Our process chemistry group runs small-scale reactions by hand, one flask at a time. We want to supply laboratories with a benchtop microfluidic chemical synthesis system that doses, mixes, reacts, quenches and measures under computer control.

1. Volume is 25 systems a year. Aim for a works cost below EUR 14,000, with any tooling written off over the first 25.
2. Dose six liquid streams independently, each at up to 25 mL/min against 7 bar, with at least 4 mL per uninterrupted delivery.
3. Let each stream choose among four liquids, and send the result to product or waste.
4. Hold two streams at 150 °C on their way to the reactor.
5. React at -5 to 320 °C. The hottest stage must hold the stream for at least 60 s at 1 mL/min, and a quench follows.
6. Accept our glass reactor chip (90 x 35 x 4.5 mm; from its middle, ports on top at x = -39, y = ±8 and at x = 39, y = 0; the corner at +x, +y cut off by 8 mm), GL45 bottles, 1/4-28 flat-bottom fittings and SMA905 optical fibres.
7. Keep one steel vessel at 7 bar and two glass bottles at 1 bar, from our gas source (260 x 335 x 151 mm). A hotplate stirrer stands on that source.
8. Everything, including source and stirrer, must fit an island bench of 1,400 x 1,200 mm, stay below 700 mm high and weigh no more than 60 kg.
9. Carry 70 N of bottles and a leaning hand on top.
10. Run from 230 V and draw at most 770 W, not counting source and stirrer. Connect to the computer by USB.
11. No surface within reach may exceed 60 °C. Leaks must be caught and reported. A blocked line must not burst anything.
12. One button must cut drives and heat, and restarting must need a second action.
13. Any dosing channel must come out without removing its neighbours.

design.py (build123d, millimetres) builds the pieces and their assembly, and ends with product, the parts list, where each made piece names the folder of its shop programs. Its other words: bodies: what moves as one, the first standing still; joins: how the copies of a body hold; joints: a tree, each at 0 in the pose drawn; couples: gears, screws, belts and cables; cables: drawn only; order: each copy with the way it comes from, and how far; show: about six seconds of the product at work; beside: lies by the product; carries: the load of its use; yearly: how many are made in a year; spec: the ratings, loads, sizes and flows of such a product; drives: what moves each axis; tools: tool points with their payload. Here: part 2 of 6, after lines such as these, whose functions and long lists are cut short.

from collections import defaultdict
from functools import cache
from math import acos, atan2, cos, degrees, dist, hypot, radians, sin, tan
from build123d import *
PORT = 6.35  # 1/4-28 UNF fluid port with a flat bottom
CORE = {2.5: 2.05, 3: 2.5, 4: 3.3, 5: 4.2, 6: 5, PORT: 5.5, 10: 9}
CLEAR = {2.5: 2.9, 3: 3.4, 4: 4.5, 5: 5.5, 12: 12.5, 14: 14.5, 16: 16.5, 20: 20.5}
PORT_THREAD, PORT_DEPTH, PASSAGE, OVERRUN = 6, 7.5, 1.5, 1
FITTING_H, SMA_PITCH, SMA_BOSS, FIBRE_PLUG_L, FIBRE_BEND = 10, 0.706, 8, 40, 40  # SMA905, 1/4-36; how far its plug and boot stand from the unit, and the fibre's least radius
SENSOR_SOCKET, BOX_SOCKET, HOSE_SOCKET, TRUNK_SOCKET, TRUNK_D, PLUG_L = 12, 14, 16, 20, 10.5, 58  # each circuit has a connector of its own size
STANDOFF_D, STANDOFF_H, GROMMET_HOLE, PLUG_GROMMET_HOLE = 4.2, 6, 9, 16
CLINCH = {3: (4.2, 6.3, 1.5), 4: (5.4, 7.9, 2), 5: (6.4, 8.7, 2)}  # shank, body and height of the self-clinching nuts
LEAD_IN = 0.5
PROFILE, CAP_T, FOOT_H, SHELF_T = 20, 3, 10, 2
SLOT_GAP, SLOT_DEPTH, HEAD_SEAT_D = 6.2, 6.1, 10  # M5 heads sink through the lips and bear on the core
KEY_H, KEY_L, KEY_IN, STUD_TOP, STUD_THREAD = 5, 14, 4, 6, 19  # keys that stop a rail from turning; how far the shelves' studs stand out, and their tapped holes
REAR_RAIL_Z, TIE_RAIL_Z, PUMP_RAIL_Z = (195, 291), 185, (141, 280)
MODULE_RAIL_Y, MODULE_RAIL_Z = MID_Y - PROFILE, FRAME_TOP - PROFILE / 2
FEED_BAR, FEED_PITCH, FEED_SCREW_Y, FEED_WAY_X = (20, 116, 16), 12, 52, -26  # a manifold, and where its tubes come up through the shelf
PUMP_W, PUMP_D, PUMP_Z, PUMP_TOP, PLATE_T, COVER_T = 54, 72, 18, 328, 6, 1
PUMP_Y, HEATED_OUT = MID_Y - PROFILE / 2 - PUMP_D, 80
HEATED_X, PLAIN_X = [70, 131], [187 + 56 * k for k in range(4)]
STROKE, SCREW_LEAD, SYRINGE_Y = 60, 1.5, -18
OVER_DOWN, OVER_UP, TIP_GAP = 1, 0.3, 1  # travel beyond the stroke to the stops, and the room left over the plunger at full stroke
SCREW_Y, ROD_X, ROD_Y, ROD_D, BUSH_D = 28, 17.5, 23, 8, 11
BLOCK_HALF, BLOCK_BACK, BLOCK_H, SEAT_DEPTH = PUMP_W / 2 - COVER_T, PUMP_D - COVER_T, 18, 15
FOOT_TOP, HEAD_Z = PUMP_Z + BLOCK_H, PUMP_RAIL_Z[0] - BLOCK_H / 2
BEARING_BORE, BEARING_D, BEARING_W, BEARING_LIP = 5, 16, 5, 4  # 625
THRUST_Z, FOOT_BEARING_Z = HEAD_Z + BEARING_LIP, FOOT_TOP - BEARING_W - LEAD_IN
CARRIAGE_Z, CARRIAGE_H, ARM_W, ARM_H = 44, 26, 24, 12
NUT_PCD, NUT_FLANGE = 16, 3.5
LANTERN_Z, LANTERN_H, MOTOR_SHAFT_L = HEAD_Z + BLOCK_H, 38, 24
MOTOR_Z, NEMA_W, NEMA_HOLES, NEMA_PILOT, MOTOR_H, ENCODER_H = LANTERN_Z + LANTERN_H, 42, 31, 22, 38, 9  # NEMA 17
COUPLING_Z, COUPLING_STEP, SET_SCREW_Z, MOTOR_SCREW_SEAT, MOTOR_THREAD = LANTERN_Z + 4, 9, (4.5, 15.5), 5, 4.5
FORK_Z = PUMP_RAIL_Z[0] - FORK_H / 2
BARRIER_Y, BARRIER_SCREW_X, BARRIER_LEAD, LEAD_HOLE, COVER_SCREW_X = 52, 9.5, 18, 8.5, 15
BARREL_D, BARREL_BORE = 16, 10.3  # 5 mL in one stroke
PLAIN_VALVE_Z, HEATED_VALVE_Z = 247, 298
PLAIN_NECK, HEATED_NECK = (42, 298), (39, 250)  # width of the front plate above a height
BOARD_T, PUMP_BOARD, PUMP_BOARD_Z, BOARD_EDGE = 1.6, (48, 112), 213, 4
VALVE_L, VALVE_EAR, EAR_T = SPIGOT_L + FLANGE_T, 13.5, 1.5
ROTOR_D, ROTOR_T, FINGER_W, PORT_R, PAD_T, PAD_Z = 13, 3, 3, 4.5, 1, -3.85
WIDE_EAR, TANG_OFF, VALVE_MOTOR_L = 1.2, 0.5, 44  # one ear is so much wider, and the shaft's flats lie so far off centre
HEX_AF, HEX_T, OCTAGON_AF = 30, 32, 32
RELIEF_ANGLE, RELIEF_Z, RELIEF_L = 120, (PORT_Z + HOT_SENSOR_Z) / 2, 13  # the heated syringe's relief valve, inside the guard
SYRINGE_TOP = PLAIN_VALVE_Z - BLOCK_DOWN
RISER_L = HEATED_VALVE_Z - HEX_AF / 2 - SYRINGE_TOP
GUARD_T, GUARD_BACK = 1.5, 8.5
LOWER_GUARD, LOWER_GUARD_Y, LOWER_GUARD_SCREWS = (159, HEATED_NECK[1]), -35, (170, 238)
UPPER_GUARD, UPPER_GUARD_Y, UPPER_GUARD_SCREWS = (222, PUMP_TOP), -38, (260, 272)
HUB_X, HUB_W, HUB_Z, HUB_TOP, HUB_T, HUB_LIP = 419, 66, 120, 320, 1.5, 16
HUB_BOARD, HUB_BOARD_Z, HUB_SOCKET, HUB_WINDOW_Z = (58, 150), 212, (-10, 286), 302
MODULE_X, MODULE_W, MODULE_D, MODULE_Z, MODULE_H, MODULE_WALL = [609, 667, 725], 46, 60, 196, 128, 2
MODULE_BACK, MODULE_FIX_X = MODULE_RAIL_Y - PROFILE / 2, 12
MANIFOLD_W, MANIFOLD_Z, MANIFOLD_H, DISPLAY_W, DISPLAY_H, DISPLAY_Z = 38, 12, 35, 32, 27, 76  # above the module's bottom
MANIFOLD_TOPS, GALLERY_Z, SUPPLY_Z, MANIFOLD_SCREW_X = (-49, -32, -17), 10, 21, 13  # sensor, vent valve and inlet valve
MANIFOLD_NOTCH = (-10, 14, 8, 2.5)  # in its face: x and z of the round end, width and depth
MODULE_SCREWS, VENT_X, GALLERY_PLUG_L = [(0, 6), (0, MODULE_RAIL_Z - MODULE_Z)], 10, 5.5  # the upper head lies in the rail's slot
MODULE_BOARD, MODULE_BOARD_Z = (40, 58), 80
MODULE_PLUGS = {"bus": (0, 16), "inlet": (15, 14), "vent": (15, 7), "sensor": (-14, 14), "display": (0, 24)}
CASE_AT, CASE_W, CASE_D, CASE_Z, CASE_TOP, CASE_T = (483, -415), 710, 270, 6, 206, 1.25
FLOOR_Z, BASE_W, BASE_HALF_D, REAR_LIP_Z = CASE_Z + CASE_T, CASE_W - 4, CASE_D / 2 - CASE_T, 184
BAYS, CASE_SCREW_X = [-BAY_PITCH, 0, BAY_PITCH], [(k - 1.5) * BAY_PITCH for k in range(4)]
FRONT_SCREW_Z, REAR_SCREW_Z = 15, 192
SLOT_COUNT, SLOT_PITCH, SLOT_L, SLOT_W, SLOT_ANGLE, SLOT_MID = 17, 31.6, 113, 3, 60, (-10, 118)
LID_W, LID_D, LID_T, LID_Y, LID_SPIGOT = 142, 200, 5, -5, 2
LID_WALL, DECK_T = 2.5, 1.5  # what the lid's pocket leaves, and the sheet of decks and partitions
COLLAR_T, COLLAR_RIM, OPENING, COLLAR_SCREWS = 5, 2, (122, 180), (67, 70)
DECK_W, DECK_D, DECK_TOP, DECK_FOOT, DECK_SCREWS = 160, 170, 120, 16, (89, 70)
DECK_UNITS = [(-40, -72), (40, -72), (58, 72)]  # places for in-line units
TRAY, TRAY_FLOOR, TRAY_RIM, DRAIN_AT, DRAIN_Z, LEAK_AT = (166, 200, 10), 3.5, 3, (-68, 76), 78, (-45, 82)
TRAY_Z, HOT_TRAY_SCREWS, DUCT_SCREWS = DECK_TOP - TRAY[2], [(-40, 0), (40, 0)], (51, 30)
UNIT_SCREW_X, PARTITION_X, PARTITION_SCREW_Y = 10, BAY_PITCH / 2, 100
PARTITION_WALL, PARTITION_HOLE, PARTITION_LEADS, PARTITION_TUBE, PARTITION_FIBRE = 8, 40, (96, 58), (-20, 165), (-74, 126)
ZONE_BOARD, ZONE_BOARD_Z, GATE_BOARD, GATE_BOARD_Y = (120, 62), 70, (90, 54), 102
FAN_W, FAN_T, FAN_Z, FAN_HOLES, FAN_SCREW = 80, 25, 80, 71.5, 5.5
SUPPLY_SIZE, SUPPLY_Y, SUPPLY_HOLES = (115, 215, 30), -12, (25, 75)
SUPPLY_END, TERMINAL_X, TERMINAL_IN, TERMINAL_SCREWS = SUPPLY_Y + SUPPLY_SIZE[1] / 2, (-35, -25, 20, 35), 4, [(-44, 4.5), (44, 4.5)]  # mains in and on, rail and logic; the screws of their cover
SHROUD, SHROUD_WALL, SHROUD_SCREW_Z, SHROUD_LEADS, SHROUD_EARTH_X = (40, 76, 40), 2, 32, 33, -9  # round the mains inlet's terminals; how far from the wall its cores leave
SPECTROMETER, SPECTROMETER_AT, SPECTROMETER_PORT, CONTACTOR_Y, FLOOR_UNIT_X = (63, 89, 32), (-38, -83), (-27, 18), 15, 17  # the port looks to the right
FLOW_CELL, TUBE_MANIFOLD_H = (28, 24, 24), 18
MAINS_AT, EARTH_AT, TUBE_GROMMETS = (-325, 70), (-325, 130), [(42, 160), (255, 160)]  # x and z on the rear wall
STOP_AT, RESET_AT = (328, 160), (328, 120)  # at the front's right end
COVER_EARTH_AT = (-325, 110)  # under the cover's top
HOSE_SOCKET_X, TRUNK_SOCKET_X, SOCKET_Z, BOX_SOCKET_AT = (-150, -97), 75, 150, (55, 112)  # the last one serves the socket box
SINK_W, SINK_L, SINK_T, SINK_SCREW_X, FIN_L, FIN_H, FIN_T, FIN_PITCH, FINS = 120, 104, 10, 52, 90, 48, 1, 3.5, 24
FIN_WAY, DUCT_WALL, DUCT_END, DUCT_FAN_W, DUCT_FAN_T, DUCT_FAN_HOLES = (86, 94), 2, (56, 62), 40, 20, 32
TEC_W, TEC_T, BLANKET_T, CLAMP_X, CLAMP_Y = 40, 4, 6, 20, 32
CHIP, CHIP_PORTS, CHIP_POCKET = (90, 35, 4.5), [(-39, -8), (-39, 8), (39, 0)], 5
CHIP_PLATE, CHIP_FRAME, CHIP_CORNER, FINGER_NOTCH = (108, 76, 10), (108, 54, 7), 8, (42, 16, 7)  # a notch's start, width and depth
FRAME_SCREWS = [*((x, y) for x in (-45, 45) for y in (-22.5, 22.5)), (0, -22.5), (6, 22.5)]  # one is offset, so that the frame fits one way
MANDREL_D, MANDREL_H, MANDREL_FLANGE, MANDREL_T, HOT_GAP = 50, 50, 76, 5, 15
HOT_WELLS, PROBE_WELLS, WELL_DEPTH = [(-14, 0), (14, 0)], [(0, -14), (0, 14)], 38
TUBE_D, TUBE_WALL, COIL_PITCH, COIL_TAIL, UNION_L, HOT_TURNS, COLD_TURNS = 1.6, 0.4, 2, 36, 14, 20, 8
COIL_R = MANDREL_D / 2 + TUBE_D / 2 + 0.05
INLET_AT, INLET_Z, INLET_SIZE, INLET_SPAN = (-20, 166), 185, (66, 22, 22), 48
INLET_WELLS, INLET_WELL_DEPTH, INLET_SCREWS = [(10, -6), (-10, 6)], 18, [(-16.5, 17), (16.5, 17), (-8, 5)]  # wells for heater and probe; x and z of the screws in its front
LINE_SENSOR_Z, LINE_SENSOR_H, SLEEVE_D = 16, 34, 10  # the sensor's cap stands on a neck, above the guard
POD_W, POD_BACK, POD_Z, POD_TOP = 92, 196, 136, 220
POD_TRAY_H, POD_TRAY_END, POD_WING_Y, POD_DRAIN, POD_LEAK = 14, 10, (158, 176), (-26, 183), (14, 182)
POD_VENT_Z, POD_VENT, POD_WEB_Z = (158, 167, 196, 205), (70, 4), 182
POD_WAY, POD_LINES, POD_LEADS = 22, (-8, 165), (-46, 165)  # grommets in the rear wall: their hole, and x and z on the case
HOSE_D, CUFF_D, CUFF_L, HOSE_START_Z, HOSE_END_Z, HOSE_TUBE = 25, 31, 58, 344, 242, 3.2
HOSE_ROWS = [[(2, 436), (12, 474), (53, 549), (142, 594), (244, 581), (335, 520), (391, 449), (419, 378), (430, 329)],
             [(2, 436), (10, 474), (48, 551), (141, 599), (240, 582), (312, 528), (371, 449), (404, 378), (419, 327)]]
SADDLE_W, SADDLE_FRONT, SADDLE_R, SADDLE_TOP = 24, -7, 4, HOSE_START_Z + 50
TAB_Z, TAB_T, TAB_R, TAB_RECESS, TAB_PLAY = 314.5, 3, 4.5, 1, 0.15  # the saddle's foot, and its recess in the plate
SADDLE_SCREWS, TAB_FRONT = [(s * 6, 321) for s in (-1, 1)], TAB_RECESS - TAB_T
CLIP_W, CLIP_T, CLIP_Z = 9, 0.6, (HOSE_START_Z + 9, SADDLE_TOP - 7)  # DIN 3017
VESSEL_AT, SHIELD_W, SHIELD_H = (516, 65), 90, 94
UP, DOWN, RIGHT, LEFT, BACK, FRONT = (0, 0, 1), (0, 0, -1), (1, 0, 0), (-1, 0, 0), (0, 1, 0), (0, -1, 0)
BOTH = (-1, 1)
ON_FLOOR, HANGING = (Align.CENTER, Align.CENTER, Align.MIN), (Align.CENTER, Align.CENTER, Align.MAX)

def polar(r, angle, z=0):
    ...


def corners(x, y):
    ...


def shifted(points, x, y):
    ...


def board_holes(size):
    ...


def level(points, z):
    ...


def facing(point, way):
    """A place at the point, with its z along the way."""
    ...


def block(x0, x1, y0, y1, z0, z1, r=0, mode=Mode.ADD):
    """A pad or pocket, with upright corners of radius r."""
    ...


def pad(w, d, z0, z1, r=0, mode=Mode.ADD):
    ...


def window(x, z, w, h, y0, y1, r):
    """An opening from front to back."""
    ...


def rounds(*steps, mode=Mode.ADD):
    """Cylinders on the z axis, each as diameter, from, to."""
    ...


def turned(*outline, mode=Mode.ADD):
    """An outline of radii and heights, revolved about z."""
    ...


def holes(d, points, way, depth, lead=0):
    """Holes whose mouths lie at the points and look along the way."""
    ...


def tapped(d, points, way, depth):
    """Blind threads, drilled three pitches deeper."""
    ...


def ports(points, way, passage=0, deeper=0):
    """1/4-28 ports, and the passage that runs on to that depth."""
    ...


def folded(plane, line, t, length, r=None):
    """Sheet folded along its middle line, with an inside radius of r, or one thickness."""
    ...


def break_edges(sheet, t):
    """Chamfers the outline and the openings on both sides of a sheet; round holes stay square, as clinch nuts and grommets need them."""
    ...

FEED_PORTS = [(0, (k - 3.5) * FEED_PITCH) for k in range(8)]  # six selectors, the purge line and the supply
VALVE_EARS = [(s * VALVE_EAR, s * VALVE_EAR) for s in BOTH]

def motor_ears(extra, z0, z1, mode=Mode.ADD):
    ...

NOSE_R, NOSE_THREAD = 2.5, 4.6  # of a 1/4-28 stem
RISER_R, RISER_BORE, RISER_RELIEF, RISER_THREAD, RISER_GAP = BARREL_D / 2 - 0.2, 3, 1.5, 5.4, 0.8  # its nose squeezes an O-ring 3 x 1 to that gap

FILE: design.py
@cache
def make_riser():  # joins the heated syringe to its valve
    with BuildPart() as riser:
        turned((0, -PORT_DEPTH), (NOSE_R, -PORT_DEPTH), (NOSE_R, -RISER_THREAD - 0.7), (PORT / 2, -RISER_THREAD), (PORT / 2, -RISER_RELIEF), (NOSE_R, -RISER_RELIEF), (NOSE_R, 0),
               (RISER_R - 0.5, 0), (RISER_R, 0.5), (RISER_R, RISER_L - 0.5), (RISER_R - 0.5, RISER_L), (0, RISER_L))
        rounds((RISER_BORE, -PORT_DEPTH, RISER_L), mode=Mode.SUBTRACT)
        ports([(0, 0, RISER_L)], UP)
    return riser.part


def open_slots(x0, x1, y, heights, width):
    """Slots in a guard's sides that run out at its back edge."""
    with BuildSketch(Plane.YZ.offset(x0)) as slots:
        with Locations(*[((y + 2 * GUARD_BACK) / 2, z) for z in heights]):
            SlotCenterToCenter(2 * GUARD_BACK - y, width)
    extrude(slots.sketch, x1 - x0, mode=Mode.SUBTRACT)


def guard(half, front, heights, screws):
    """A channel round the heater. It slides on from the front, over two pins on the side of the other heated pump, and two screws clamp its free side."""
    x, y = half + GUARD_T / 2, front + GUARD_T / 2
    folded(Plane.XY.offset(heights[0]), [(-x, GUARD_BACK), (-x, y), (x, y), (x, GUARD_BACK)], GUARD_T, heights[1] - heights[0])
    open_slots(-half - GUARD_T, half + GUARD_T, PLATE_T / 2, screws, CLEAR[3])


@cache
def make_lower_guard():
    with BuildPart() as cover:
        guard(PUMP_W / 2, LOWER_GUARD_Y, (0, LOWER_GUARD[1] - LOWER_GUARD[0]), [z - LOWER_GUARD[0] for z in LOWER_GUARD_SCREWS])
    return cover.part


@cache
def make_upper_guard():
    z0, half = UPPER_GUARD[0], HEATED_NECK[0] / 2
    sides, valve, top = HEATED_NECK[1] + 5 - z0, HEATED_VALVE_Z - z0, UPPER_GUARD[1] - z0
    with BuildPart() as cover:
        guard(half, UPPER_GUARD_Y, (sides, top), [z - z0 for z in UPPER_GUARD_SCREWS])
        block(GUARD_T - half, half - GUARD_T, UPPER_GUARD_Y, UPPER_GUARD_Y + GUARD_T, 0, sides)
        block(-half - GUARD_T, half + GUARD_T, UPPER_GUARD_Y, UPPER_GUARD_Y + GUARD_T, 0, sides - GUARD_T)
        with BuildSketch(Plane.XZ.offset(-UPPER_GUARD_Y)):
            with Locations((0, valve)):
                RegularPolygon(HEX_AF / 2 + 0.4, 6, major_radius=False, rotation=30)
            with Locations((0, top)):
                Rectangle(10, 2 * (top - valve))
        extrude(amount=-GUARD_T, mode=Mode.SUBTRACT)
        open_slots(half, half + GUARD_T, SYRINGE_Y, [valve], 10)  # passes the inlet fitting
    return cover.part


@cache
def make_hose_saddle(eased=True):
    """Leads the hose's weight and knocks from the cuff into the front plate. Its tab lies in the plate's recess, and its shoulder on the plate's top."""
    half, height = SADDLE_W / 2, SADDLE_TOP - PUMP_TOP
    with BuildPart() as saddle:
        block(-half, half, SADDLE_FRONT, PLATE_T, 0, height)
        block(-half, half, SADDLE_FRONT, TAB_FRONT, 0, HOSE_START_Z - PUMP_TOP, mode=Mode.SUBTRACT)  # room for the spanner on the hose's nut
        block(-half, half, TAB_FRONT, TAB_RECESS, TAB_Z - PUMP_TOP, 0)
        fillet(saddle.edges().filter_by(Axis.Y).group_by(Axis.Z)[0], TAB_R)
        holes(CUFF_D, [(0, SYRINGE_Y, height)], UP, height)
        holes(CLEAR[3], [(x, TAB_FRONT, z - PUMP_TOP) for x, z in SADDLE_SCREWS], FRONT, TAB_T)
        if eased:  # for the clips' bands
            fillet(saddle.edges().filter_by(Axis.Z).group_by(Axis.Y)[-1], SADDLE_R)
            chamfer(saddle.edges().group_by(Axis.Z)[-1], LEAD_IN)
    return saddle.part


# ---------------------------------------------------------------- hub and gas modules

HUB_STANDOFFS = [(x, HUB_BOARD_Z + z) for x, z in board_holes(HUB_BOARD)]
HUB_SCREW_Z = (HUB_Z + 10, HUB_TOP - 10)


@cache
def make_hub_chassis():
    t, height = HUB_T, HUB_TOP - HUB_Z
    front, back, low, high = 1.5 * t, PUMP_D - t / 2, t / 2, height - t / 2
    with BuildPart() as chassis:
        folded(Plane.YZ.offset(2 * t - HUB_W / 2), [(front, HUB_LIP), (front, low), (back, low), (back, high), (front, high), (front, height - HUB_LIP)], t, HUB_W - 4 * t)
        holes(CLINCH[3][0], [(0, t, z - HUB_Z) for z in HUB_SCREW_Z], FRONT, t)
        holes(CLINCH[5][0], [(0, PUMP_D, z - HUB_Z) for z in PUMP_RAIL_Z], BACK, t)
        holes(STANDOFF_D, [(x, PUMP_D, z - HUB_Z) for x, z in HUB_STANDOFFS], BACK, t)
        window(0, HUB_WINDOW_Z - HUB_Z, 53, 20, PUMP_D - t, PUMP_D, 4)  # all leads but the trunk come in here
    return chassis.part


@cache
def make_hub_cover():
    x, y = (HUB_W - HUB_T) / 2, HUB_T / 2
    with BuildPart() as cover:
        folded(Plane.XY, [(-x, PUMP_D - 1), (-x, y), (x, y), (x, PUMP_D - 1)], HUB_T, HUB_TOP - HUB_Z)
        holes(CLEAR[3], [(0, 0, z - HUB_Z) for z in HUB_SCREW_Z], FRONT, HUB_T)
        holes(CLEAR[TRUNK_SOCKET], [(HUB_SOCKET[0], 0, HUB_SOCKET[1] - HUB_Z)], FRONT, HUB_T)
    return cover.part


def module_housing():
    """A box that is open at the back; y = 0 is the rail's face."""
    half, w = MODULE_W / 2, MODULE_WALL
    block(-half, half, -MODULE_D, -SHELF_T, 0, MODULE_H)
    fillet([e for e in edges() if e.center().Y < -SHELF_T - 1], 2)
    block(w - half, half - w, w - MODULE_D, 0, w, MODULE_H - w, mode=Mode.SUBTRACT)
    for x, z in MODULE_SCREWS:
        block(x - 4, x + 4, -14, -SHELF_T, *((1, z + 4) if z < MODULE_H / 2 else (z - 4, MODULE_H - 1)))
    holes(2.3, [(x, -SHELF_T, z) for x, z in MODULE_SCREWS], BACK, 12)
    window(0, MANIFOLD_Z + MANIFOLD_H / 2, MANIFOLD_W + 0.6, MANIFOLD_H + 0.6, -MODULE_D, w - MODULE_D, 0.5)


@cache
def make_display_housing():
    with BuildPart() as housing:
        module_housing()
        window(0, DISPLAY_Z, DISPLAY_W + 0.2, DISPLAY_H + 0.2, -MODULE_D, MODULE_WALL - MODULE_D, 1)
        window(0, MODULE_H - 13, MANIFOLD_W - 2, 5, -MODULE_D, 0.6 - MODULE_D, 1)  # recess for the name strip
        window(0, DISPLAY_Z + DISPLAY_H / 2 + 6, DISPLAY_W + 2, 8, -MODULE_D, 0.6 - MODULE_D, 1)  # recess for the channel's label
    return housing.part


@cache
def make_plain_housing():
    with BuildPart() as housing:
        module_housing()
        window(0, MODULE_H - 14, MANIFOLD_W - 2, 14, -MODULE_D, 0.6 - MODULE_D, 3)  # recess for the name plate
    return housing.part


MODULE_STANDOFFS = [(x, MODULE_BOARD_Z + z) for x, z in board_holes(MODULE_BOARD)]


@cache
def make_module_back():
    with BuildPart() as back:
        with BuildSketch(Plane.XZ):
            with Locations((0, MODULE_H / 2)):
                RectangleRounded(MODULE_W, MODULE_H, 2)
        extrude(amount=SHELF_T)
        holes(CLEAR[3], [(x, 0, z) for x, z in MODULE_SCREWS] + [(s * MANIFOLD_SCREW_X, 0, MANIFOLD_Z + GALLERY_Z) for s in BOTH], BACK, SHELF_T)
        holes(STANDOFF_D, [(x, 0, z) for x, z in MODULE_STANDOFFS], BACK, SHELF_T)
        holes(CLINCH[5][0], [(s * MODULE_FIX_X, 0, MODULE_RAIL_Z - MODULE_Z) for s in BOTH], BACK, SHELF_T)
        window(MODULE_PLUGS["bus"][0], MODULE_BOARD_Z + MODULE_PLUGS["bus"][1], 14, 8, -SHELF_T, 0, 1)  # the bus lead plugs in from outside
        window(0, MANIFOLD_Z + (GALLERY_Z + SUPPLY_Z) / 2, 10, SUPPLY_Z - GALLERY_Z + 10, -SHELF_T, 0, 4.5)
        window(VENT_X / 2, MANIFOLD_Z + SUPPLY_Z, VENT_X + 10.4, 10.4, -SHELF_T, 0, 4.5)
    return back.part


GAS_PORTS = [(0, GALLERY_Z), (0, SUPPLY_Z), (VENT_X, SUPPLY_Z)]  # outlet, supply and vent: M5, for fittings that seal on the face
VALVE_SEAT, VALVE_THREAD = 18, 9  # depth of a proportional valve's cavity, and of its M10 x 1 thread


def plugged_gallery(point, way, depth):
    """A cross hole, and the seat of the plug that shuts it."""
    holes(5, [point], way, GALLERY_PLUG_L)
    holes(3, [point], way, depth)
    with Locations(facing(Vector(point) - Vector(way) * GALLERY_PLUG_L, way)):
        Cone(1.5, 2.5, 0.6, align=HANGING, mode=Mode.SUBTRACT)


@cache
def make_gas_manifold():
    sensor, vent, inlet = [(0, y, MANIFOLD_H) for y in MANIFOLD_TOPS]
    with BuildPart() as manifold:
        block(-MANIFOLD_W / 2, MANIFOLD_W / 2, -MODULE_D, -SHELF_T, 0, MANIFOLD_H, 1)
        holes(10, [vent, inlet], UP, VALVE_THREAD)
        holes(CORE[10], [vent, inlet], UP, VALVE_SEAT)
        ports([sensor], UP)
        holes(3, [sensor, vent, inlet], UP, MANIFOLD_H - GALLERY_Z)
        for (x, z), end in zip(GAS_PORTS, (sensor[1] - 2.5, inlet[1], vent[1] - 2.5)):
            holes(5, [(x, -SHELF_T, z)], BACK, 5.5)
            holes(CORE[5], [(x, -SHELF_T, z)], BACK, -end - SHELF_T)
        plugged_gallery((MANIFOLD_W / 2, vent[1], SUPPLY_Z), RIGHT, MANIFOLD_W / 2)  # from the vent valve to its port
        tapped(3, [(s * MANIFOLD_SCREW_X, -SHELF_T, GALLERY_Z) for s in BOTH], BACK, 7.5)
        x, z, width, depth = MANIFOLD_NOTCH
        window(x, 0, width, 2 * z + width, -MODULE_D, depth - MODULE_D, width / 2 - 0.01)
    return manifold.part


@cache
def make_vessel_shield():
    t, half = SHELF_T, SHIELD_W / 2
    with BuildPart() as shield:
        folded(Plane.XY, [(t / 2 - half, half - 8), (t / 2 - half, t / 2 - half), (half - t / 2, t / 2 - half), (half - t / 2, half - 8)], t, SHIELD_H)
        window(-2, 37, 66, 46, -half, t - half, 2)
        window(-4, 79, 46, 24, -half, t - half, 2)
    return shield.part


# ---------------------------------------------------------------- reactor case

COLLAR_HOLES = corners(*COLLAR_SCREWS)
INLET_PORTS, INLET_OUTLETS = [(s * INLET_SPAN / 2, 0) for s in BOTH], [(0, 0), (INLET_SPAN / 2, 0)]
FAN_SCREWS = [(x + u, FAN_Z + v) for x in BAYS for u, v in corners(FAN_HOLES / 2, FAN_HOLES / 2)]
CASE_FEET = corners(BASE_W / 2 - 25, CASE_D / 2 - 25)


@cache
def make_case_cover(deburred=True):
    t, y, top = CASE_T, (CASE_D - CASE_T) / 2, CASE_TOP - CASE_Z
    with BuildPart() as cover:
        folded(Plane.YZ.offset(-CASE_W / 2), [(-y, 0), (-y, top - t / 2), (y, top - t / 2), (y, REAR_LIP_Z - CASE_Z)], t, CASE_W)
        with BuildSketch(Plane.XZ.offset(CASE_D / 2)):
            with Locations((SLOT_MID[0], SLOT_MID[1] - CASE_Z)), GridLocations(SLOT_PITCH, 0, SLOT_COUNT, 1):
                SlotOverall(SLOT_L, SLOT_W, SLOT_ANGLE)
        extrude(amount=-t, mode=Mode.SUBTRACT)
        with BuildSketch(Plane.XY.offset(top)):
            with Locations(*[(x, LID_Y) for x in BAYS]):
                RectangleRounded(*OPENING, 6)
        extrude(amount=-t, mode=Mode.SUBTRACT)
        holes(CLEAR[3], level([p for x in BAYS for p in shifted(COLLAR_HOLES, x, LID_Y)], top), UP, t)
        holes(4, [(*COVER_EARTH_AT, top)], UP, t)
        for d, (x, z) in ((22.5, STOP_AT), (CLEAR[12], RESET_AT)):
            holes(d, [(x, -CASE_D / 2, z - CASE_Z)], FRONT, t)
        holes(CLEAR[4], [(x, -CASE_D / 2, FRONT_SCREW_Z - CASE_Z) for x in CASE_SCREW_X], FRONT, t)
        holes(CLEAR[4], [(x, CASE_D / 2, REAR_SCREW_Z - CASE_Z) for x in CASE_SCREW_X], BACK, t)
        if deburred:
            break_edges(cover, t)
    return cover.part


@cache
def make_case_end():
    with BuildPart() as end:
        with BuildSketch(Plane.YZ) as face:
            Rectangle(2 * BASE_HALF_D, CASE_TOP - CASE_Z - CASE_T, align=(Align.CENTER, Align.MIN))
            fillet(face.vertices(), CASE_T)
        extrude(amount=CASE_T / 2, both=True)
    return end.part


SUPPLY_SCREWS = [p for x in BAYS[::2] for p in shifted(corners(*SUPPLY_HOLES), x, SUPPLY_Y)]
FLOOR_SCREWS = tuple((s * FLOOR_UNIT_X, 0) for s in BOTH)
FLOOR_UNIT_SCREWS = shifted(FLOOR_SCREWS, *SPECTROMETER_AT) + shifted(FLOOR_SCREWS, 0, CONTACTOR_Y)
TERMINAL_COVER_SCREWS = [p for x in BAYS[::2] for p in shifted(TERMINAL_SCREWS, x, SUPPLY_END)]
SHROUD_SCREWS = [(0, s * SHROUD_SCREW_Z) for s in BOTH]
POD_SCREWS = [(s * (POD_W - POD_TRAY_END) / 2, POD_Z + POD_TRAY_H / 2) for s in BOTH]  # x and z, in the tray's front and in its back
PARTITION_SCREWS = [(2, s * PARTITION_SCREW_Y) for s in BOTH]
FLOOR_NUTS = [p for x in BAYS for p in shifted(corners(*DECK_SCREWS), x, 0)] + [p for s in BOTH for p in shifted(PARTITION_SCREWS, s * PARTITION_X, 0)]
DRAIN_GROMMETS = [(x + DRAIN_AT[0], DRAIN_Z) for x in BAYS]
GATE_STANDOFFS = shifted(board_holes(GATE_BOARD), 0, GATE_BOARD_Y)
USB_X, USB_Z = 0, CASE_Z + STANDOFF_H + BOARD_T + 5.5

@cache
def make_case_base(deburred=True):
    t, y = CASE_T, BASE_HALF_D - CASE_T / 2
    with BuildPart() as base:
        folded(Plane.YZ.offset(-BASE_W / 2), [(-y, 20), (-y, t / 2), (y, t / 2), (y, CASE_TOP - CASE_Z - 5)], t, BASE_W)
        holes(CLINCH[4][0], [(x, -BASE_HALF_D, FRONT_SCREW_Z - CASE_Z) for x in CASE_SCREW_X], FRONT, t)
        for d, points in ((CLINCH[3][0], FLOOR_NUTS), (CLEAR[4], SUPPLY_SCREWS), (CLEAR[3], FLOOR_UNIT_SCREWS + TERMINAL_COVER_SCREWS), (STANDOFF_D, GATE_STANDOFFS)):
            holes(d, level(points, t), UP, t)
        for d, points in ((CLINCH[4][0], [(x, REAR_SCREW_Z) for x in CASE_SCREW_X]), (FAN_SCREW + 0.5, FAN_SCREWS), (CLEAR[HOSE_SOCKET], [(x, SOCKET_Z) for x in HOSE_SOCKET_X]),
                          (CLEAR[TRUNK_SOCKET], [(TRUNK_SOCKET_X, SOCKET_Z)]), (CLEAR[BOX_SOCKET], [BOX_SOCKET_AT]), (4, [EARTH_AT]), (GROMMET_HOLE, TUBE_GROMMETS + DRAIN_GROMMETS), (CLEAR[3], shifted(SHROUD_SCREWS, *MAINS_AT)),
                          (CLEAR[4], shifted(POD_SCREWS, INLET_AT[0], 0)), (POD_WAY, [POD_LINES, POD_LEADS])):
            holes(d, [(x, BASE_HALF_D, z - CASE_Z) for x, z in points], BACK, t)
        with BuildSketch(Plane.XZ.offset(-BASE_HALF_D)):
            for k in range(-5, 6):
                with Locations(*[(x, FAN_Z - CASE_Z + 6.5 * k) for x in BAYS]):
                    SlotOverall(round(2 * (38**2 - (6.5 * k) ** 2) ** 0.5), 4)  # finger guards of the fans
            with Locations((MAINS_AT[0], MAINS_AT[1] - CASE_Z)):
                RectangleRounded(27.4, 47.4, 1)  # IEC C14 inlet
            with Locations((USB_X, USB_Z - CASE_Z)):
                RectangleRounded(14, 13, 1)  # USB type B
        extrude(amount=t, mode=Mode.SUBTRACT)
        if deburred:
            break_edges(base, t)
    return base.part


@cache
def make_inlet_shroud():  # shuts the mains inlet's terminals in; it is screwed on from outside
    (w, h, d), t = SHROUD, SHROUD_WALL
    with BuildPart() as shroud:
        pad(w, h, 0, d, 3)
        pad(w - 2 * t, h - 2 * t, 0, d - t, 1, Mode.SUBTRACT)
        for s in BOTH:
            block(-4, 4, *sorted((s * (SHROUD_SCREW_Z - 4), s * (h / 2 - 1))), 0, d)
        holes(2.4, level(SHROUD_SCREWS, 0), DOWN, 12)
        holes(7, [(w / 2, 0, SHROUD_LEADS)], RIGHT, t)
        holes(4, [(SHROUD_EARTH_X, h / 2, SHROUD_LEADS)], BACK, t)
    return shroud.part


@cache
def make_terminal_cover():  # over a supply's terminals; it slides down their cores, and is screwed on from below
    half, t, roof = TERMINAL_SCREWS[1][0] + 4, SHROUD_WALL, SUPPLY_SIZE[2] + 0.2
    with BuildPart() as cover:
        block(-half, half, -17, 0.5 + t, roof, roof + t, 1)
        block(1 - half, half - 1, 0.5, 0.5 + t, 0, roof)
        for x, y in TERMINAL_SCREWS:
            block(x - 4, x + 4, y - 4, y + 4, 0, roof + t, 1)
        holes(2.4, level(TERMINAL_SCREWS, 0), DOWN, 12)
        holes(7, [(x, -TERMINAL_IN, roof + t) for x in TERMINAL_X], UP, t)
    return cover.part


@cache
def make_partition():
    t, half = DECK_T, BASE_HALF_D - 4
    with BuildPart() as partition:
        folded(Plane.XZ.offset(-half), [(9, t / 2), (t / 2 - PARTITION_WALL, t / 2), (t / 2 - PARTITION_WALL, CASE_TOP - FLOOR_Z - 6)], t, 2 * half)
        holes(CLEAR[3], level(PARTITION_SCREWS, t), UP, t)
        holes(PARTITION_HOLE, [(-PARTITION_WALL, PARTITION_LEADS[0], PARTITION_LEADS[1] - FLOOR_Z)], LEFT, t)
        holes(GROMMET_HOLE, [(-PARTITION_WALL, PARTITION_TUBE[0], PARTITION_TUBE[1] - FLOOR_Z)], LEFT, t)
        holes(PLUG_GROMMET_HOLE, [(-PARTITION_WALL, PARTITION_FIBRE[0], PARTITION_FIBRE[1] - FLOOR_Z)], LEFT, t)  # passes the fibre with its plug
    return partition.part


ZONE_STANDOFFS = [(y, ZONE_BOARD_Z + z) for y, z in board_holes(ZONE_BOARD)]
DECK_H, UNIT_HOLES = TRAY_Z - FLOOR_Z, [(x + s * UNIT_SCREW_X, y) for x, y in DECK_UNITS for s in BOTH]


def deck():
    """A bridge that carries one tray above the supplies, with its board on the left leg."""
    t, x, foot = DECK_T, (DECK_W - DECK_T) / 2, DECK_W / 2 + DECK_FOOT
    folded(Plane.XZ.offset(-DECK_D / 2), [(-foot, t / 2), (-x, t / 2), (-x, DECK_H - t / 2), (x, DECK_H - t / 2), (x, t / 2), (foot, t / 2)], t, DECK_D)
    holes(CLEAR[3], level(corners(*DECK_SCREWS), t), UP, t)
    holes(STANDOFF_D, [(-DECK_W / 2, y, z - FLOOR_Z) for y, z in ZONE_STANDOFFS], LEFT, t)
    holes(11, [(*DRAIN_AT, DECK_H)], UP, t)


@cache
def make_cooled_deck():
    with BuildPart() as bridge:
        deck()
        pad(*FIN_WAY, DECK_H - DECK_T, DECK_H, 4.5, Mode.SUBTRACT)
        holes(CLEAR[3], level(UNIT_HOLES + corners(*DUCT_SCREWS), DECK_H), UP, DECK_T)
    return bridge.part


@cache
def make_hot_deck():
    with BuildPart() as bridge:
        deck()
        holes(CLEAR[3], level(HOT_TRAY_SCREWS, DECK_H), UP, DECK_T)
    return bridge.part


def tray():
    """A pan under the whole lid and all fluid joints of its bay; every screw and opening lies on an island as high as the rim."""
    w, d, h = TRAY
    block(-w / 2, w / 2, LID_Y - d / 2, LID_Y + d / 2, 0, h, 8)
    block(TRAY_RIM - w / 2, w / 2 - TRAY_RIM, LID_Y - d / 2 + TRAY_RIM, LID_Y + d / 2 - TRAY_RIM, TRAY_FLOOR, h, 5, Mode.SUBTRACT)
    holes(6, [(*DRAIN_AT, TRAY_FLOOR)], UP, TRAY_FLOOR)


@cache
def make_cooled_tray():
    h = TRAY[2]
    with BuildPart() as pan:
        tray()
        pad(SINK_W - 4, SINK_L - 4, 0, h, 4)  # the sink's base overhangs this island all round
        pad(*FIN_WAY, 0, h, 4.5, Mode.SUBTRACT)
        with BuildSketch(), Locations(*DECK_UNITS):
            SlotCenterToCenter(2 * UNIT_SCREW_X, 8)
        extrude(amount=h)
        holes(CLEAR[3], level(UNIT_HOLES, h), UP, h)
        holes(3, level([(s * SINK_SCREW_X, 0) for s in BOTH] + corners(*DUCT_SCREWS), h), UP, h)
    return pan.part


@cache
def make_hot_tray():
    h = TRAY[2]
    with BuildPart() as pan:
        tray()
        rounds((100, 0, h))
        holes(3, level([(0, s * CLAMP_Y) for s in BOTH] + HOT_TRAY_SCREWS, h), UP, h)
    return pan.part


DUCT_FANS = [(s * (DUCT_FAN_W + 1) / 2, -DUCT_FAN_W / 2 - 0.5) for s in BOTH]  # from the deck's underside
DUCT_FAN_SCREWS = [(x + s * DUCT_FAN_HOLES / 2, z + s * DUCT_FAN_HOLES / 2) for x, z in DUCT_FANS for s in BOTH]


@cache
def make_sink_duct():  # two fans draw all their air through the fins
    half, front, floor = FIN_WAY[0] / 2, -FIN_WAY[1] / 2, DECK_TOP - FIN_H - 1 - TRAY_Z + DECK_T
    with BuildPart() as duct:
        block(-half - DUCT_WALL, half + DUCT_WALL, front, DUCT_END[1], -DUCT_FAN_W - 1, 0)
        pad(2 * DUCT_SCREWS[0] + 10, 2 * DUCT_SCREWS[1] + 10, -DUCT_WALL, 0, 3)
        block(-half, half, front, DUCT_END[0], floor, 0, mode=Mode.SUBTRACT)
        holes(CLEAR[3], level(corners(*DUCT_SCREWS), 0), UP, DUCT_WALL)
        for d, points in ((DUCT_FAN_W - 3, DUCT_FANS), (2.3, DUCT_FAN_SCREWS)):
            holes(d, [(x, DUCT_END[1], z) for x, z in points], BACK, DUCT_END[1] - DUCT_END[0])
    return duct.part


@cache
def make_heat_sink():  # about 0.25 K/W in its duct
    with BuildPart() as sink:
        pad(SINK_W, SINK_L, 0, SINK_T)
        with BuildSketch(), GridLocations(FIN_PITCH, 0, FINS, 1):
            Rectangle(FIN_T, FIN_L)
        extrude(amount=-FIN_H)
        holes(CLEAR[3], [(s * SINK_SCREW_X, 0, SINK_T) for s in BOTH], UP, SINK_T)
        tapped(3, [(x, s * CLAMP_Y, SINK_T) for x in (-CLAMP_X, 0, CLAMP_X) for s in BOTH], UP, 6.5)
    return sink.part


def tec_blanket(count, screws):
    """Closed-cell foam that keeps dew off the modules; the stage squeezes it by a third."""
    with BuildPart() as blanket:
        pad(CHIP_PLATE[0] - 8, CHIP_PLATE[1] + 4, 0, BLANKET_T, 4)
        pad(count * TEC_W + 0.4, TEC_W + 0.4, 0, BLANKET_T, mode=Mode.SUBTRACT)
        block(-SINK_W, 0, -5, 5, 0, BLANKET_T, mode=Mode.SUBTRACT)  # way for the leads; its filling of silicone is left out
        holes(5, level(screws, BLANKET_T), UP, BLANKET_T)
    return blanket.part


@cache
def make_chip_blanket():
    return tec_blanket(2, corners(CLAMP_X, CLAMP_Y))


@cache
def make_cooler_blanket():
    return tec_blanket(1, [(0, s * CLAMP_Y) for s in BOTH])


CHIP_PROBE = (10, CHIP_PLATE[1] / 2, 5)


def chip_outline(play, r, z0, z1, mode=Mode.ADD):
    """One corner is cut off, so that the chip goes in one way only."""
    x, y = CHIP[0] / 2 + play, CHIP[1] / 2 + play
    cut = CHIP_CORNER + 0.6 * play
    with BuildSketch(Plane.XY.offset(z0)) as outline:
        Polygon((-x, -y), (x, -y), (x, y - cut), (x - cut, y), (-x, y), align=None)
        fillet(outline.vertices(), r)
    extrude(outline.sketch, z1 - z0, mode=mode)


@cache
def make_chip_plate():
    w, d, t = CHIP_PLATE
    with BuildPart() as plate:
        pad(w, d, 0, t, 4)
        chip_outline(0.2, 3.2, t - CHIP_POCKET, t, Mode.SUBTRACT)
        start, width, depth = FINGER_NOTCH
        for s in BOTH:
            block(*sorted((s * start, s * w)), -width / 2, width / 2, t - depth, t, 3.2, Mode.SUBTRACT)  # finger and thumb take the chip by its ends
        tapped(3, level(FRAME_SCREWS, t), UP, 6)
        holes(CLEAR[3], level(corners(CLAMP_X, CLAMP_Y), t), UP, t)
        holes(3, [CHIP_PROBE], BACK, 12)
    return plate.part


@cache
def make_chip_frame():
    w, d, t = CHIP_FRAME
    with BuildPart() as frame:
        pad(w, d, 0, t, 4)
        pad(60, 24, 0, t, 5, Mode.SUBTRACT)
        holes(PORT, level(CHIP_PORTS, t), UP, t)
        holes(CLEAR[3], level(FRAME_SCREWS, t), UP, t)
    return frame.part


def coil_mandrel():
    r, flange = MANDREL_D / 2, MANDREL_FLANGE / 2
    with BuildPart() as mandrel:
        turned((0, 0), (flange, 0), (flange, MANDREL_T), (r, MANDREL_T), (r, MANDREL_H - 1), (r - 1, MANDREL_H), (0, MANDREL_H))
        holes(CLEAR[3], [(0, s * CLAMP_Y, MANDREL_T) for s in BOTH], UP, MANDREL_T)
        holes(6, level(HOT_WELLS, MANDREL_H), UP, WELL_DEPTH)
        holes(5, level(PROBE_WELLS, MANDREL_H), UP, WELL_DEPTH)
        tapped(4, [(0, 0, MANDREL_H)], UP, 8)
    return mandrel.part


@cache
def make_mandrel():
    return coil_mandrel()


@cache
def make_hot_mandrel():  # bronze keeps its strength at 350 C and grows as the coil does
    return coil_mandrel()


def coil(turns):
    """Capillary wound right-handed, with straight tails; its turns are drawn as a plain ring."""
    r = TUBE_D / 2
    with BuildPart() as winding:
        rounds((2 * (COIL_R + r), -r, turns * COIL_PITCH + r))
        rounds((2 * (COIL_R - r), -r, turns * COIL_PITCH + r), mode=Mode.SUBTRACT)
        for s, z in ((-1, 0), (1, turns * COIL_PITCH)):
            with Locations(facing((COIL_R, s, z), (0, s, 0))):
                Cylinder(r - 0.02, COIL_TAIL - 1, align=ON_FLOOR)
    return winding.part


@cache
def make_hot_coil():
    return coil(HOT_TURNS)


@cache
def make_cooling_coil():
    return coil(COLD_TURNS)


@cache
def make_bay_collar():
    with BuildPart() as collar:
        pad(LID_W + 2 * COLLAR_RIM, LID_D + 2 * COLLAR_RIM, 0, COLLAR_T, 4)
        pad(*OPENING, 0, COLLAR_T, 6, Mode.SUBTRACT)
        holes(4, level(COLLAR_HOLES, COLLAR_T), UP, COLLAR_T)  # for brass inserts M3
    return collar.part


@cache
def make_lid():
    with BuildPart() as lid:
        pad(LID_W, LID_D, 0, LID_T, 3)
        pad(OPENING[0] - 1, OPENING[1] - 1, -LID_SPIGOT, 0, 6)
        pad(OPENING[0] - 1 - 2 * LID_WALL, OPENING[1] - 1 - 2 * LID_WALL, -LID_SPIGOT, LID_T - LID_WALL, 6.5, Mode.SUBTRACT)
    return lid.part


@cache
def make_inlet_block():
    w, d, h = INLET_SIZE
    with BuildPart() as inlet:
        pad(w, d, 0, h, 3.5)
        ports(level([*INLET_PORTS, (0, 0)], h), UP, h / 2 + 0.3)
        ports(level(INLET_OUTLETS, 0), DOWN, h / 2 + 0.3)
        plugged_gallery((-w / 2, 0, h / 2), LEFT, w / 2 + 1)  # the left stream runs through it, past the sensor
        holes(5, level(INLET_WELLS, 0), DOWN, INLET_WELL_DEPTH)
        tapped(3, [(x, -d / 2, z) for x, z in INLET_SCREWS], FRONT, 9)
    return inlet.part


POD_WEB_Y = INLET_AT[1] - INLET_SIZE[1] / 2 - HOT_GAP - GUARD_T  # steatite spacers keep the block that far from its bracket


@cache
def make_inlet_tray():  # under every joint of the inlet block; it carries bracket and guard
    half, h = POD_W / 2, POD_TRAY_H
    with BuildPart() as pan:
        block(-half, half, BASE_HALF_D, POD_BACK, 0, h, 1)
        block(POD_TRAY_END - half, half - POD_TRAY_END, BASE_HALF_D + TRAY_RIM, POD_BACK - TRAY_RIM, TRAY_FLOOR, h, 5.5, Mode.SUBTRACT)
        holes(6, [(*POD_DRAIN, TRAY_FLOOR)], UP, TRAY_FLOOR)
        tapped(4, [(x, BASE_HALF_D, z - POD_Z) for x, z in POD_SCREWS], FRONT, 8)
        tapped(3, [(x, POD_BACK, z - POD_Z) for x, z in POD_SCREWS], BACK, 6)
        for s in BOTH:
            tapped(3, [(s * half, y, h / 2) for y in POD_WING_Y], (s, 0, 0), 5.5)
    return pan.part


@cache
def make_inlet_bracket():  # its wings are the pod's sides
    t, x, y, web = GUARD_T, (POD_W + GUARD_T) / 2, POD_WEB_Y + GUARD_T / 2, POD_WEB_Z - POD_Z
    with BuildPart() as bracket:
        folded(Plane.XY.offset(web), [(-x, POD_BACK), (-x, y), (x, y), (x, POD_BACK)], t, POD_TOP - t - 0.5 - POD_WEB_Z)
        for s in BOTH:
            block(s * x - t / 2, s * x + t / 2, POD_WEB_Y + 3 * t, POD_BACK, 0, web)
            holes(CLEAR[3], [(s * (x + t / 2), v, POD_TRAY_H / 2) for v in POD_WING_Y], (s, 0, 0), t)
        holes(CLEAR[3], [(u, POD_WEB_Y, INLET_Z + z - POD_Z) for u, z in INLET_SCREWS], FRONT, t)
    return bracket.part


@cache
def make_inlet_guard():  # stands 11 mm and more from the block, and comes off to the rear with the hoses in place
    t, half, top = GUARD_T, POD_W / 2 - 0.5, POD_TOP - POD_Z
    with BuildPart() as cover:
        folded(Plane.YZ.offset(-half), [(POD_WEB_Y, top - t / 2), (POD_BACK + t / 2, top - t / 2), (POD_BACK + t / 2, 0)], t, 2 * half)
        with BuildSketch(Plane.XY.offset(top)), Locations(*shifted([*INLET_PORTS, (0, 0)], 0, POD_WEB_Y)):
            SlotCenterToCenter(2 * (INLET_AT[1] - POD_WEB_Y), SLEEVE_D + 1, 90)
        extrude(amount=-t, mode=Mode.SUBTRACT)
        with BuildSketch(Plane.XZ.offset(-POD_BACK)), Locations(*[(0, z - POD_Z) for z in POD_VENT_Z]):
            SlotOverall(*POD_VENT)
        extrude(amount=-t, mode=Mode.SUBTRACT)
        holes(CLEAR[3], [(x, POD_BACK + t, z - POD_Z) for x, z in POD_SCREWS], BACK, t)
    return cover.part


# ---------------------------------------------------------------- standard parts

def hexagon(af, z0, z1, mode=Mode.ADD):
    with BuildSketch(Plane.XY.offset(z0)) as outline:
        RegularPolygon(af / 2, 6, major_radius=False)
    extrude(outline.sketch, z1 - z0, mode=mode)


@cache
def cap_screw(d, length):  # ISO 4762
    head, key = {2.5: (4.5, 2), 3: (5.5, 2.5), 5: (8.5, 4)}[d]
    with BuildPart() as screw:
        rounds((d, -length, 0), (head, 0, d))
        hexagon(key, d / 2, d, Mode.SUBTRACT)
    return screw.part


@cache
def button_screw(d, length):  # ISO 7380
    r, high = 0.95 * d, 0.55 * d
    with BuildPart() as screw:
        turned((0, -length), (d / 2, -length), (d / 2, 0), (r, 0), (r, 0.15 * high), (0.8 * r, 0.6 * high), (0.42 * r, high), (0, high))
        hexagon(0.6 * d, high / 3, high, Mode.SUBTRACT)
    return screw.part


@cache
def plain_round(*steps, bore=0):
    """A bought part that is a stack of cylinders."""
    with BuildPart() as part:
        rounds(*steps)
        if bore:
            rounds((bore, min(s[1] for s in steps), max(s[2] for s in steps)), mode=Mode.SUBTRACT)
    return part.part


@cache
def tapping_screw(d, length):  # pan head
    with BuildPart() as screw:
        turned((0, -length), (0.1 * d, -length), (d / 2, 0.8 * d - length), (d / 2, 0), (0.95 * d, 0), (0.95 * d, 0.48 * d), (0.62 * d, 0.83 * d), (0, 0.83 * d))
    return screw.part


@cache
def hex_nut(d, af, high, collar=0):
    with BuildPart() as nut:
        hexagon(af, 0, high)
        if collar:
            rounds((af - 0.5, high, high + collar))
        rounds((d, 0, high + collar), mode=Mode.SUBTRACT)
    return nut.part


def clinch_nut(d):
    return plain_round((CLINCH[d][0], -0.9, 0), (CLINCH[d][1], 0, CLINCH[d][2]), bore=d)


@cache
def o_ring(bore):
    with BuildPart() as ring:
        Torus(bore / 2 + 0.5, 0.5)
    return ring.part


@cache
def make_case_foot():
    with BuildPart() as foot:
        Cone(8.4, 10, CASE_Z, align=HANGING)
    return foot.part


@cache
def make_end_cap():
    with BuildPart() as cap:
        pad(PROFILE, PROFILE, 0, CAP_T, 1.5)
        chamfer(cap.edges().group_by(Axis.Z)[-1], 0.6)
        rounds((CORE[5] + 0.08, -7, 0))
    return cap.part


@cache
def make_slot_key():  # its two barbed legs clip into the slot of one profile, and its head is a push fit in that of the next
    half, x0, x1 = SLOT_GAP / 2 - 0.02, PROFILE / 2 - KEY_H, PROFILE / 2
    with BuildPart() as key:
        block(x0, x1, -half, half, -KEY_IN, KEY_L - KEY_IN)
        chamfer(key.edges().group_by(Axis.Z)[-1], 1)
        block(x0, x1, -half - 0.4, half + 0.4, -3, -1.85)
        block(x0, x1, -1.6, 1.6, -KEY_IN, 4, mode=Mode.SUBTRACT)
    return key.part


# ---------------------------------------------------------------- bought drive units

ROD_Z = FOOT_TOP - SEAT_DEPTH
SCREW_NUT_Z, SCREW_NUT_THREAD, SCREW_END_Z = THRUST_Z + 2 * BEARING_W, 7.5, COUPLING_Z + COUPLING_STEP - 0.5


@cache
def make_guide_rod():
    with BuildPart() as rod:
        rounds((ROD_D - 0.03, 0, HEAD_Z + SEAT_DEPTH - ROD_Z - 0.2))
        chamfer(rod.edges().filter_by(GeomType.CIRCLE), 1)
    return rod.part


@cache
def make_lead_screw():  # Tr8 x 1.5, with bearing journals (k5 at the foot), an M5 thread and a flatted drive end
    z = FOOT_BEARING_Z
    with BuildPart() as screw:
        rounds((BEARING_BORE + 0.006, 0, BEARING_W), (BEARING_BORE, BEARING_W, SCREW_NUT_Z + SCREW_NUT_THREAD - z), (8, BEARING_W, THRUST_Z - z), (4, BEARING_W, SCREW_END_Z - z))
        block(-2, 2, 1.5, 2, COUPLING_Z - z, SCREW_END_Z - z, mode=Mode.SUBTRACT)
        chamfer(screw.edges().group_by(Axis.Z)[0], LEAD_IN)
    return screw.part


@cache
def make_lead_nut():
    with BuildPart() as nut:
        rounds((22, -NUT_FLANGE, 0), (10.4, 0, 15))
        rounds((8.05, -NUT_FLANGE, 15), mode=Mode.SUBTRACT)
        holes(CLEAR[3], [(0, s * NUT_PCD / 2, 0) for s in BOTH], UP, NUT_FLANGE)
    return nut.part


@cache
def make_coupling():
    with BuildPart() as coupling:
        rounds((16, 0, 20))
        rounds((4, 0, COUPLING_STEP), (5, COUPLING_STEP, 20), mode=Mode.SUBTRACT)
        holes(3, [(0, 8, z) for z in SET_SCREW_Z], BACK, 8)
    return coupling.part


@cache
def make_pump_motor():
    with BuildPart() as motor:
        pad(NEMA_W, NEMA_W, 0, MOTOR_H)
        chamfer(motor.edges().filter_by(Axis.Z), 4)
        rounds((NEMA_PILOT - 0.05, -2, 0), (30, MOTOR_H, MOTOR_H + ENCODER_H))
        block(-8, 8, 0, NEMA_W / 2 + 4, MOTOR_H - 9, MOTOR_H)  # socket of the windings
        block(-6, 6, 0, NEMA_W / 2 - 2, MOTOR_H, MOTOR_H + ENCODER_H - 2)  # socket of the encoder
        rounds((5.06, -2, MOTOR_H + 4), mode=Mode.SUBTRACT)
        holes(3, level(corners(NEMA_HOLES / 2, NEMA_HOLES / 2), 0), DOWN, MOTOR_THREAD)
    return motor.part


@cache
def make_pump_motor_shaft():
    with BuildPart() as shaft:
        rounds((5, -MOTOR_SHAFT_L, MOTOR_H + 3.9))
        block(-3, 3, 2, 3, -MOTOR_SHAFT_L, -4, mode=Mode.SUBTRACT)
    return shaft.part


@cache
def make_home_switch():
    with BuildPart() as switch:
        pad(25.4, 7, -2, 0, 3)
        pad(12.6, 6, -10, -2)
        pad(5, 6, -10, -2.5, mode=Mode.SUBTRACT)
        holes(CLEAR[3], [(s * BARRIER_SCREW_X, 0, 0) for s in BOTH], UP, 2)
    return switch.part


BARREL_END, BARREL_FLANGE = -8, FORK_Z - 0.5 - SYRINGE_TOP  # below the syringe's port; the flange clears the fork, so that the port seats


@cache
def make_syringe_barrel():
    with BuildPart() as barrel:
        rounds((22, BARREL_FLANGE - 3, BARREL_FLANGE), (BARREL_D - 0.4, BARREL_FLANGE, -5), (12, -5, -0.5), (PORT, -0.5, NOSE_THREAD), (2 * NOSE_R, 0, PORT_DEPTH))
        rounds((BARREL_BORE, BARREL_FLANGE - 3, BARREL_END), (PASSAGE, BARREL_END, PORT_DEPTH), mode=Mode.SUBTRACT)
    return barrel.part


@cache
def make_plunger():
    length = SYRINGE_TOP + BARREL_END - STROKE - CARRIAGE_Z - ARM_H - TIP_GAP
    with BuildPart() as plunger:
        rounds((10, 0, 4), (8, 4, length - 8), (BARREL_BORE - 0.04, length - 8, length))
        rounds((3, 0, 8), mode=Mode.SUBTRACT)
    return plunger.part


@cache
def make_valve_motor():
    with BuildPart() as motor:
        rounds((9.95, 0, 1.5), (20, -18, 0), (19, -19, -18), (20, -VALVE_MOTOR_L, -19))
        motor_ears(0, -EAR_T, 0)
        rounds((6.06, -8, 1.5), mode=Mode.SUBTRACT)
        holes(CLEAR[3], level(VALVE_EARS, 0), UP, EAR_T)
    return motor.part


@cache
def make_valve_motor_shaft():
    with BuildPart() as shaft:
        rounds((6, -7.9, 6.5))
        for s in BOTH:
            block(*sorted((TANG_OFF + s * FINGER_W / 2, s * 4)), -4, 4, 1.6, 6.5, mode=Mode.SUBTRACT)
    return shaft.part


# ---------------------------------------------------------------- bought fluid parts

def port_stem():
    rounds((2 * NOSE_R, -PORT_DEPTH, 0), (PORT, -NOSE_THREAD, 0.5))


@cache
def fitting(high, bore, top=8):
    """A finger-tight 1/4-28 nut with its ferrule."""
    with BuildPart() as nut:
        port_stem()
        turned((0, 0.5), (4, 0.5), (4, high / 2), (top / 2 - 0.5, high), (0, high))
        if bore:
            rounds((bore, -PORT_DEPTH + 1, high), (1, -PORT_DEPTH, 0), mode=Mode.SUBTRACT)
    return nut.part


@cache
def steel_fitting(bore):
    """A nut for hot joints; its ferrule seals on the port's flat floor, where the capillary butts."""
    with BuildPart() as nut:
        port_stem()
        hexagon(8, 0.5, FITTING_H)
        rounds((bore, -PORT_DEPTH, FITTING_H), mode=Mode.SUBTRACT)
    return nut.part


@cache
def make_syringe_relief():
    with BuildPart() as valve:
        port_stem()
        rounds((7, 0.5, RELIEF_L - 4))
        hexagon(6, RELIEF_L - 4, RELIEF_L)
        holes(TUBE_D + 0.1, [(0, 0, RELIEF_L)], UP, 4)
    return valve.part


@cache
def push_in(thread, length, af, tube):
    """A fitting that seals on the face round its port."""
    with BuildPart() as body:
        rounds((thread, -length, 0), (af - 0.5, 0, 11))
        hexagon(af, 0, 4)
        rounds((tube, 1, 11), (thread - 2.5, -length, 1), mode=Mode.SUBTRACT)
    return body.part


@cache
def pressure_sensor(high):
    with BuildPart() as sensor:
        port_stem()
        hexagon(7, 0.5, 4)
        rounds((6, 4, high))
    return sensor.part


@cache
def make_line_sensor():
    with BuildPart() as sensor:
        rounds((26, LINE_SENSOR_Z, LINE_SENSOR_H))
        fillet(sensor.edges().group_by(Axis.Z)[-1], 8)
        rounds((6, 0.5, LINE_SENSOR_Z))
        hexagon(8, 0.5, 6)
        port_stem()
    return sensor.part


HOSE_STARTS = [(x, PUMP_Y - HEATED_OUT + SYRINGE_Y) for x in HEATED_X]
HOSE_ENDS = shifted(shifted(INLET_PORTS, *INLET_AT), *CASE_AT)


@cache
def heated_hose(k):
    """A capillary with its heater winding and foam, between two cuffs."""
    span = dist(HOSE_STARTS[k], HOSE_ENDS[k])
    ends = ((0, HOSE_START_Z, HEATED_VALVE_Z + HEX_AF / 2), (span, HOSE_END_Z, INLET_Z + INLET_SIZE[2]))
    with BuildPart() as hose:
        with BuildLine(Plane.XZ) as path:
            Spline((0, HOSE_START_Z + CUFF_L - 12), *HOSE_ROWS[k], (span, HOSE_END_Z + CUFF_L - 12))
        with BuildSketch(Plane(path.wire() @ 0, x_dir=BACK, z_dir=path.wire() % 0)) as section:
            Circle(HOSE_D / 2)
        sweep(section.sketch, path.line)
        for x, z, port in ends:
            with BuildPart(mode=Mode.PRIVATE) as cuff:
                turned((0, port - PORT_DEPTH), (HOSE_TUBE / 2, port - PORT_DEPTH), (HOSE_TUBE / 2, z), (CUFF_D / 2 - 3, z), (CUFF_D / 2, z + 3), (CUFF_D / 2, z + CUFF_L - 8),
                       (HOSE_D / 2 + 0.8, z + CUFF_L + 2), (0, z + CUFF_L + 2))
            with Locations((x, 0, 0)):
                add(cuff.part)
    return hose.part

@cache
def make_hose_clip():  # drawn tight round cuff and saddle, with its worm at the back
    r, x, y = CUFF_D / 2, SADDLE_W / 2 - SADDLE_R, PLATE_T - SADDLE_R - SYRINGE_Y
    lean, back = degrees(atan2(y, x) - acos((r - SADDLE_R) / hypot(x, y))), y + SADDLE_R
    leaves, lands = polar(r, lean), Vector(x, y) + polar(SADDLE_R, lean)
    with BuildPart() as clip:
        with BuildSketch():
            with BuildLine():
                RadiusArc((0, -r), (r, 0), -r)
                RadiusArc((r, 0), leaves, -r)
                Line(leaves, lands)
                RadiusArc(lands, (x, back), -SADDLE_R)
                Line((x, back), (0, back))
                mirror(about=Plane.YZ)
            gripped = make_face()
            offset(amount=CLIP_T)
            add(gripped, mode=Mode.SUBTRACT)
        extrude(amount=CLIP_W / 2, both=True)
        block(-x, x, back, back + 5, -CLIP_W / 2, CLIP_W / 2)
        with BuildSketch(Plane.YZ), Locations((back + 6, 0)):
            Circle(5)
        extrude(amount=x, both=True)
        with BuildSketch(Plane.YZ), Locations((back + 6, 0)):
            RegularPolygon(3.5, 6, major_radius=False)
        extrude(amount=x + 5)
    return clip.part


@cache
def make_chip():  # borosilicate, with a meander of 1.2 x 1.2 mm
    t = CHIP[2]
    meander = [(-30, 0)] + [(-30 + 4 * (k // 2), 14 * (1 if k % 4 in (0, 3) else -1)) for k in range(1, 33)] + [(34, 0), CHIP_PORTS[2]]
    with BuildPart() as chip:
        chip_outline(0, 3.5, 0, t)
        for (x0, y0), (x1, y1) in [*zip(meander, meander[1:]), CHIP_PORTS[:2], ((CHIP_PORTS[0][0], 0), meander[0])]:
            block(min(x0, x1) - 0.6, max(x0, x1) + 0.6, min(y0, y1) - 0.6, max(y0, y1) + 0.6, 1.6, 2.8, mode=Mode.SUBTRACT)
        holes(1, level(CHIP_PORTS, t), UP, 2)
    return chip.part


@cache
def boxed(w, d, h, r, screws=(), thread=3):
    """A bought unit in a plain housing, with tapped holes in its underside."""
    with BuildPart() as unit:
        pad(w, d, 0, h, r)
        if screws:
            holes(thread, level(screws, 0), DOWN, 6.5)
    return unit.part


UNIT_SCREWS = tuple((s * UNIT_SCREW_X, 0) for s in BOTH)
TUBE_MANIFOLD_PORTS = corners(FEED_PITCH / 2, FEED_PITCH / 2)


@cache
def inline_valve(waste=False):
    with BuildPart() as valve:
        pad(28, 22, 0, 18, 3)
        rounds((20, 18, 36), (10, 36, 44))
        holes(8, [(14, 0, 12)], RIGHT, 1)
        holes(8, [(-14, 0, 12)], LEFT, 1)
        if waste:
            holes(8, [(0, -11, 12)], FRONT, 1)
        holes(3, level(UNIT_SCREWS, 0), DOWN, 6.5)
    return valve.part


@cache
def make_tube_manifold():
    with BuildPart() as manifold:
        rounds((30, 0, TUBE_MANIFOLD_H))
        chamfer(manifold.edges().group_by(Axis.Z)[-1], 1)
        ports(level(TUBE_MANIFOLD_PORTS, TUBE_MANIFOLD_H), UP)
        holes(3, level(UNIT_SCREWS, 0), DOWN, 6.5)
    return manifold.part


@cache
def make_feed_manifold():
    w, d, h = FEED_BAR
    with BuildPart() as manifold:
        pad(w, d, 0, h, 3)
        ports(level(FEED_PORTS, h), UP)
        holes(CLEAR[3], [(0, s * FEED_SCREW_Y, h) for s in BOTH], UP, h)
    return manifold.part


CELL_FIBRE, SPECTROMETER_FIBRE = (-FLOW_CELL[0] / 2, 0, FLOW_CELL[2] / 2), (SPECTROMETER[0] / 2, *SPECTROMETER_PORT)  # the two SMA905 ports look toward each other


def fibre_port(point, way):
    with Locations(facing(point, way)):
        Cylinder(PORT / 2, SMA_BOSS, align=ON_FLOOR)


@cache
def make_flow_cell():  # the stream comes in at the front and leaves on the right
    w, d, h = FLOW_CELL
    with BuildPart() as cell:
        pad(w, d, 0, h, 2)
        fibre_port(CELL_FIBRE, LEFT)
        holes(PORT, [(0, 0, h)], UP, 6)
        holes(3, level(UNIT_SCREWS, 0), DOWN, 6.5)
    return cell.part
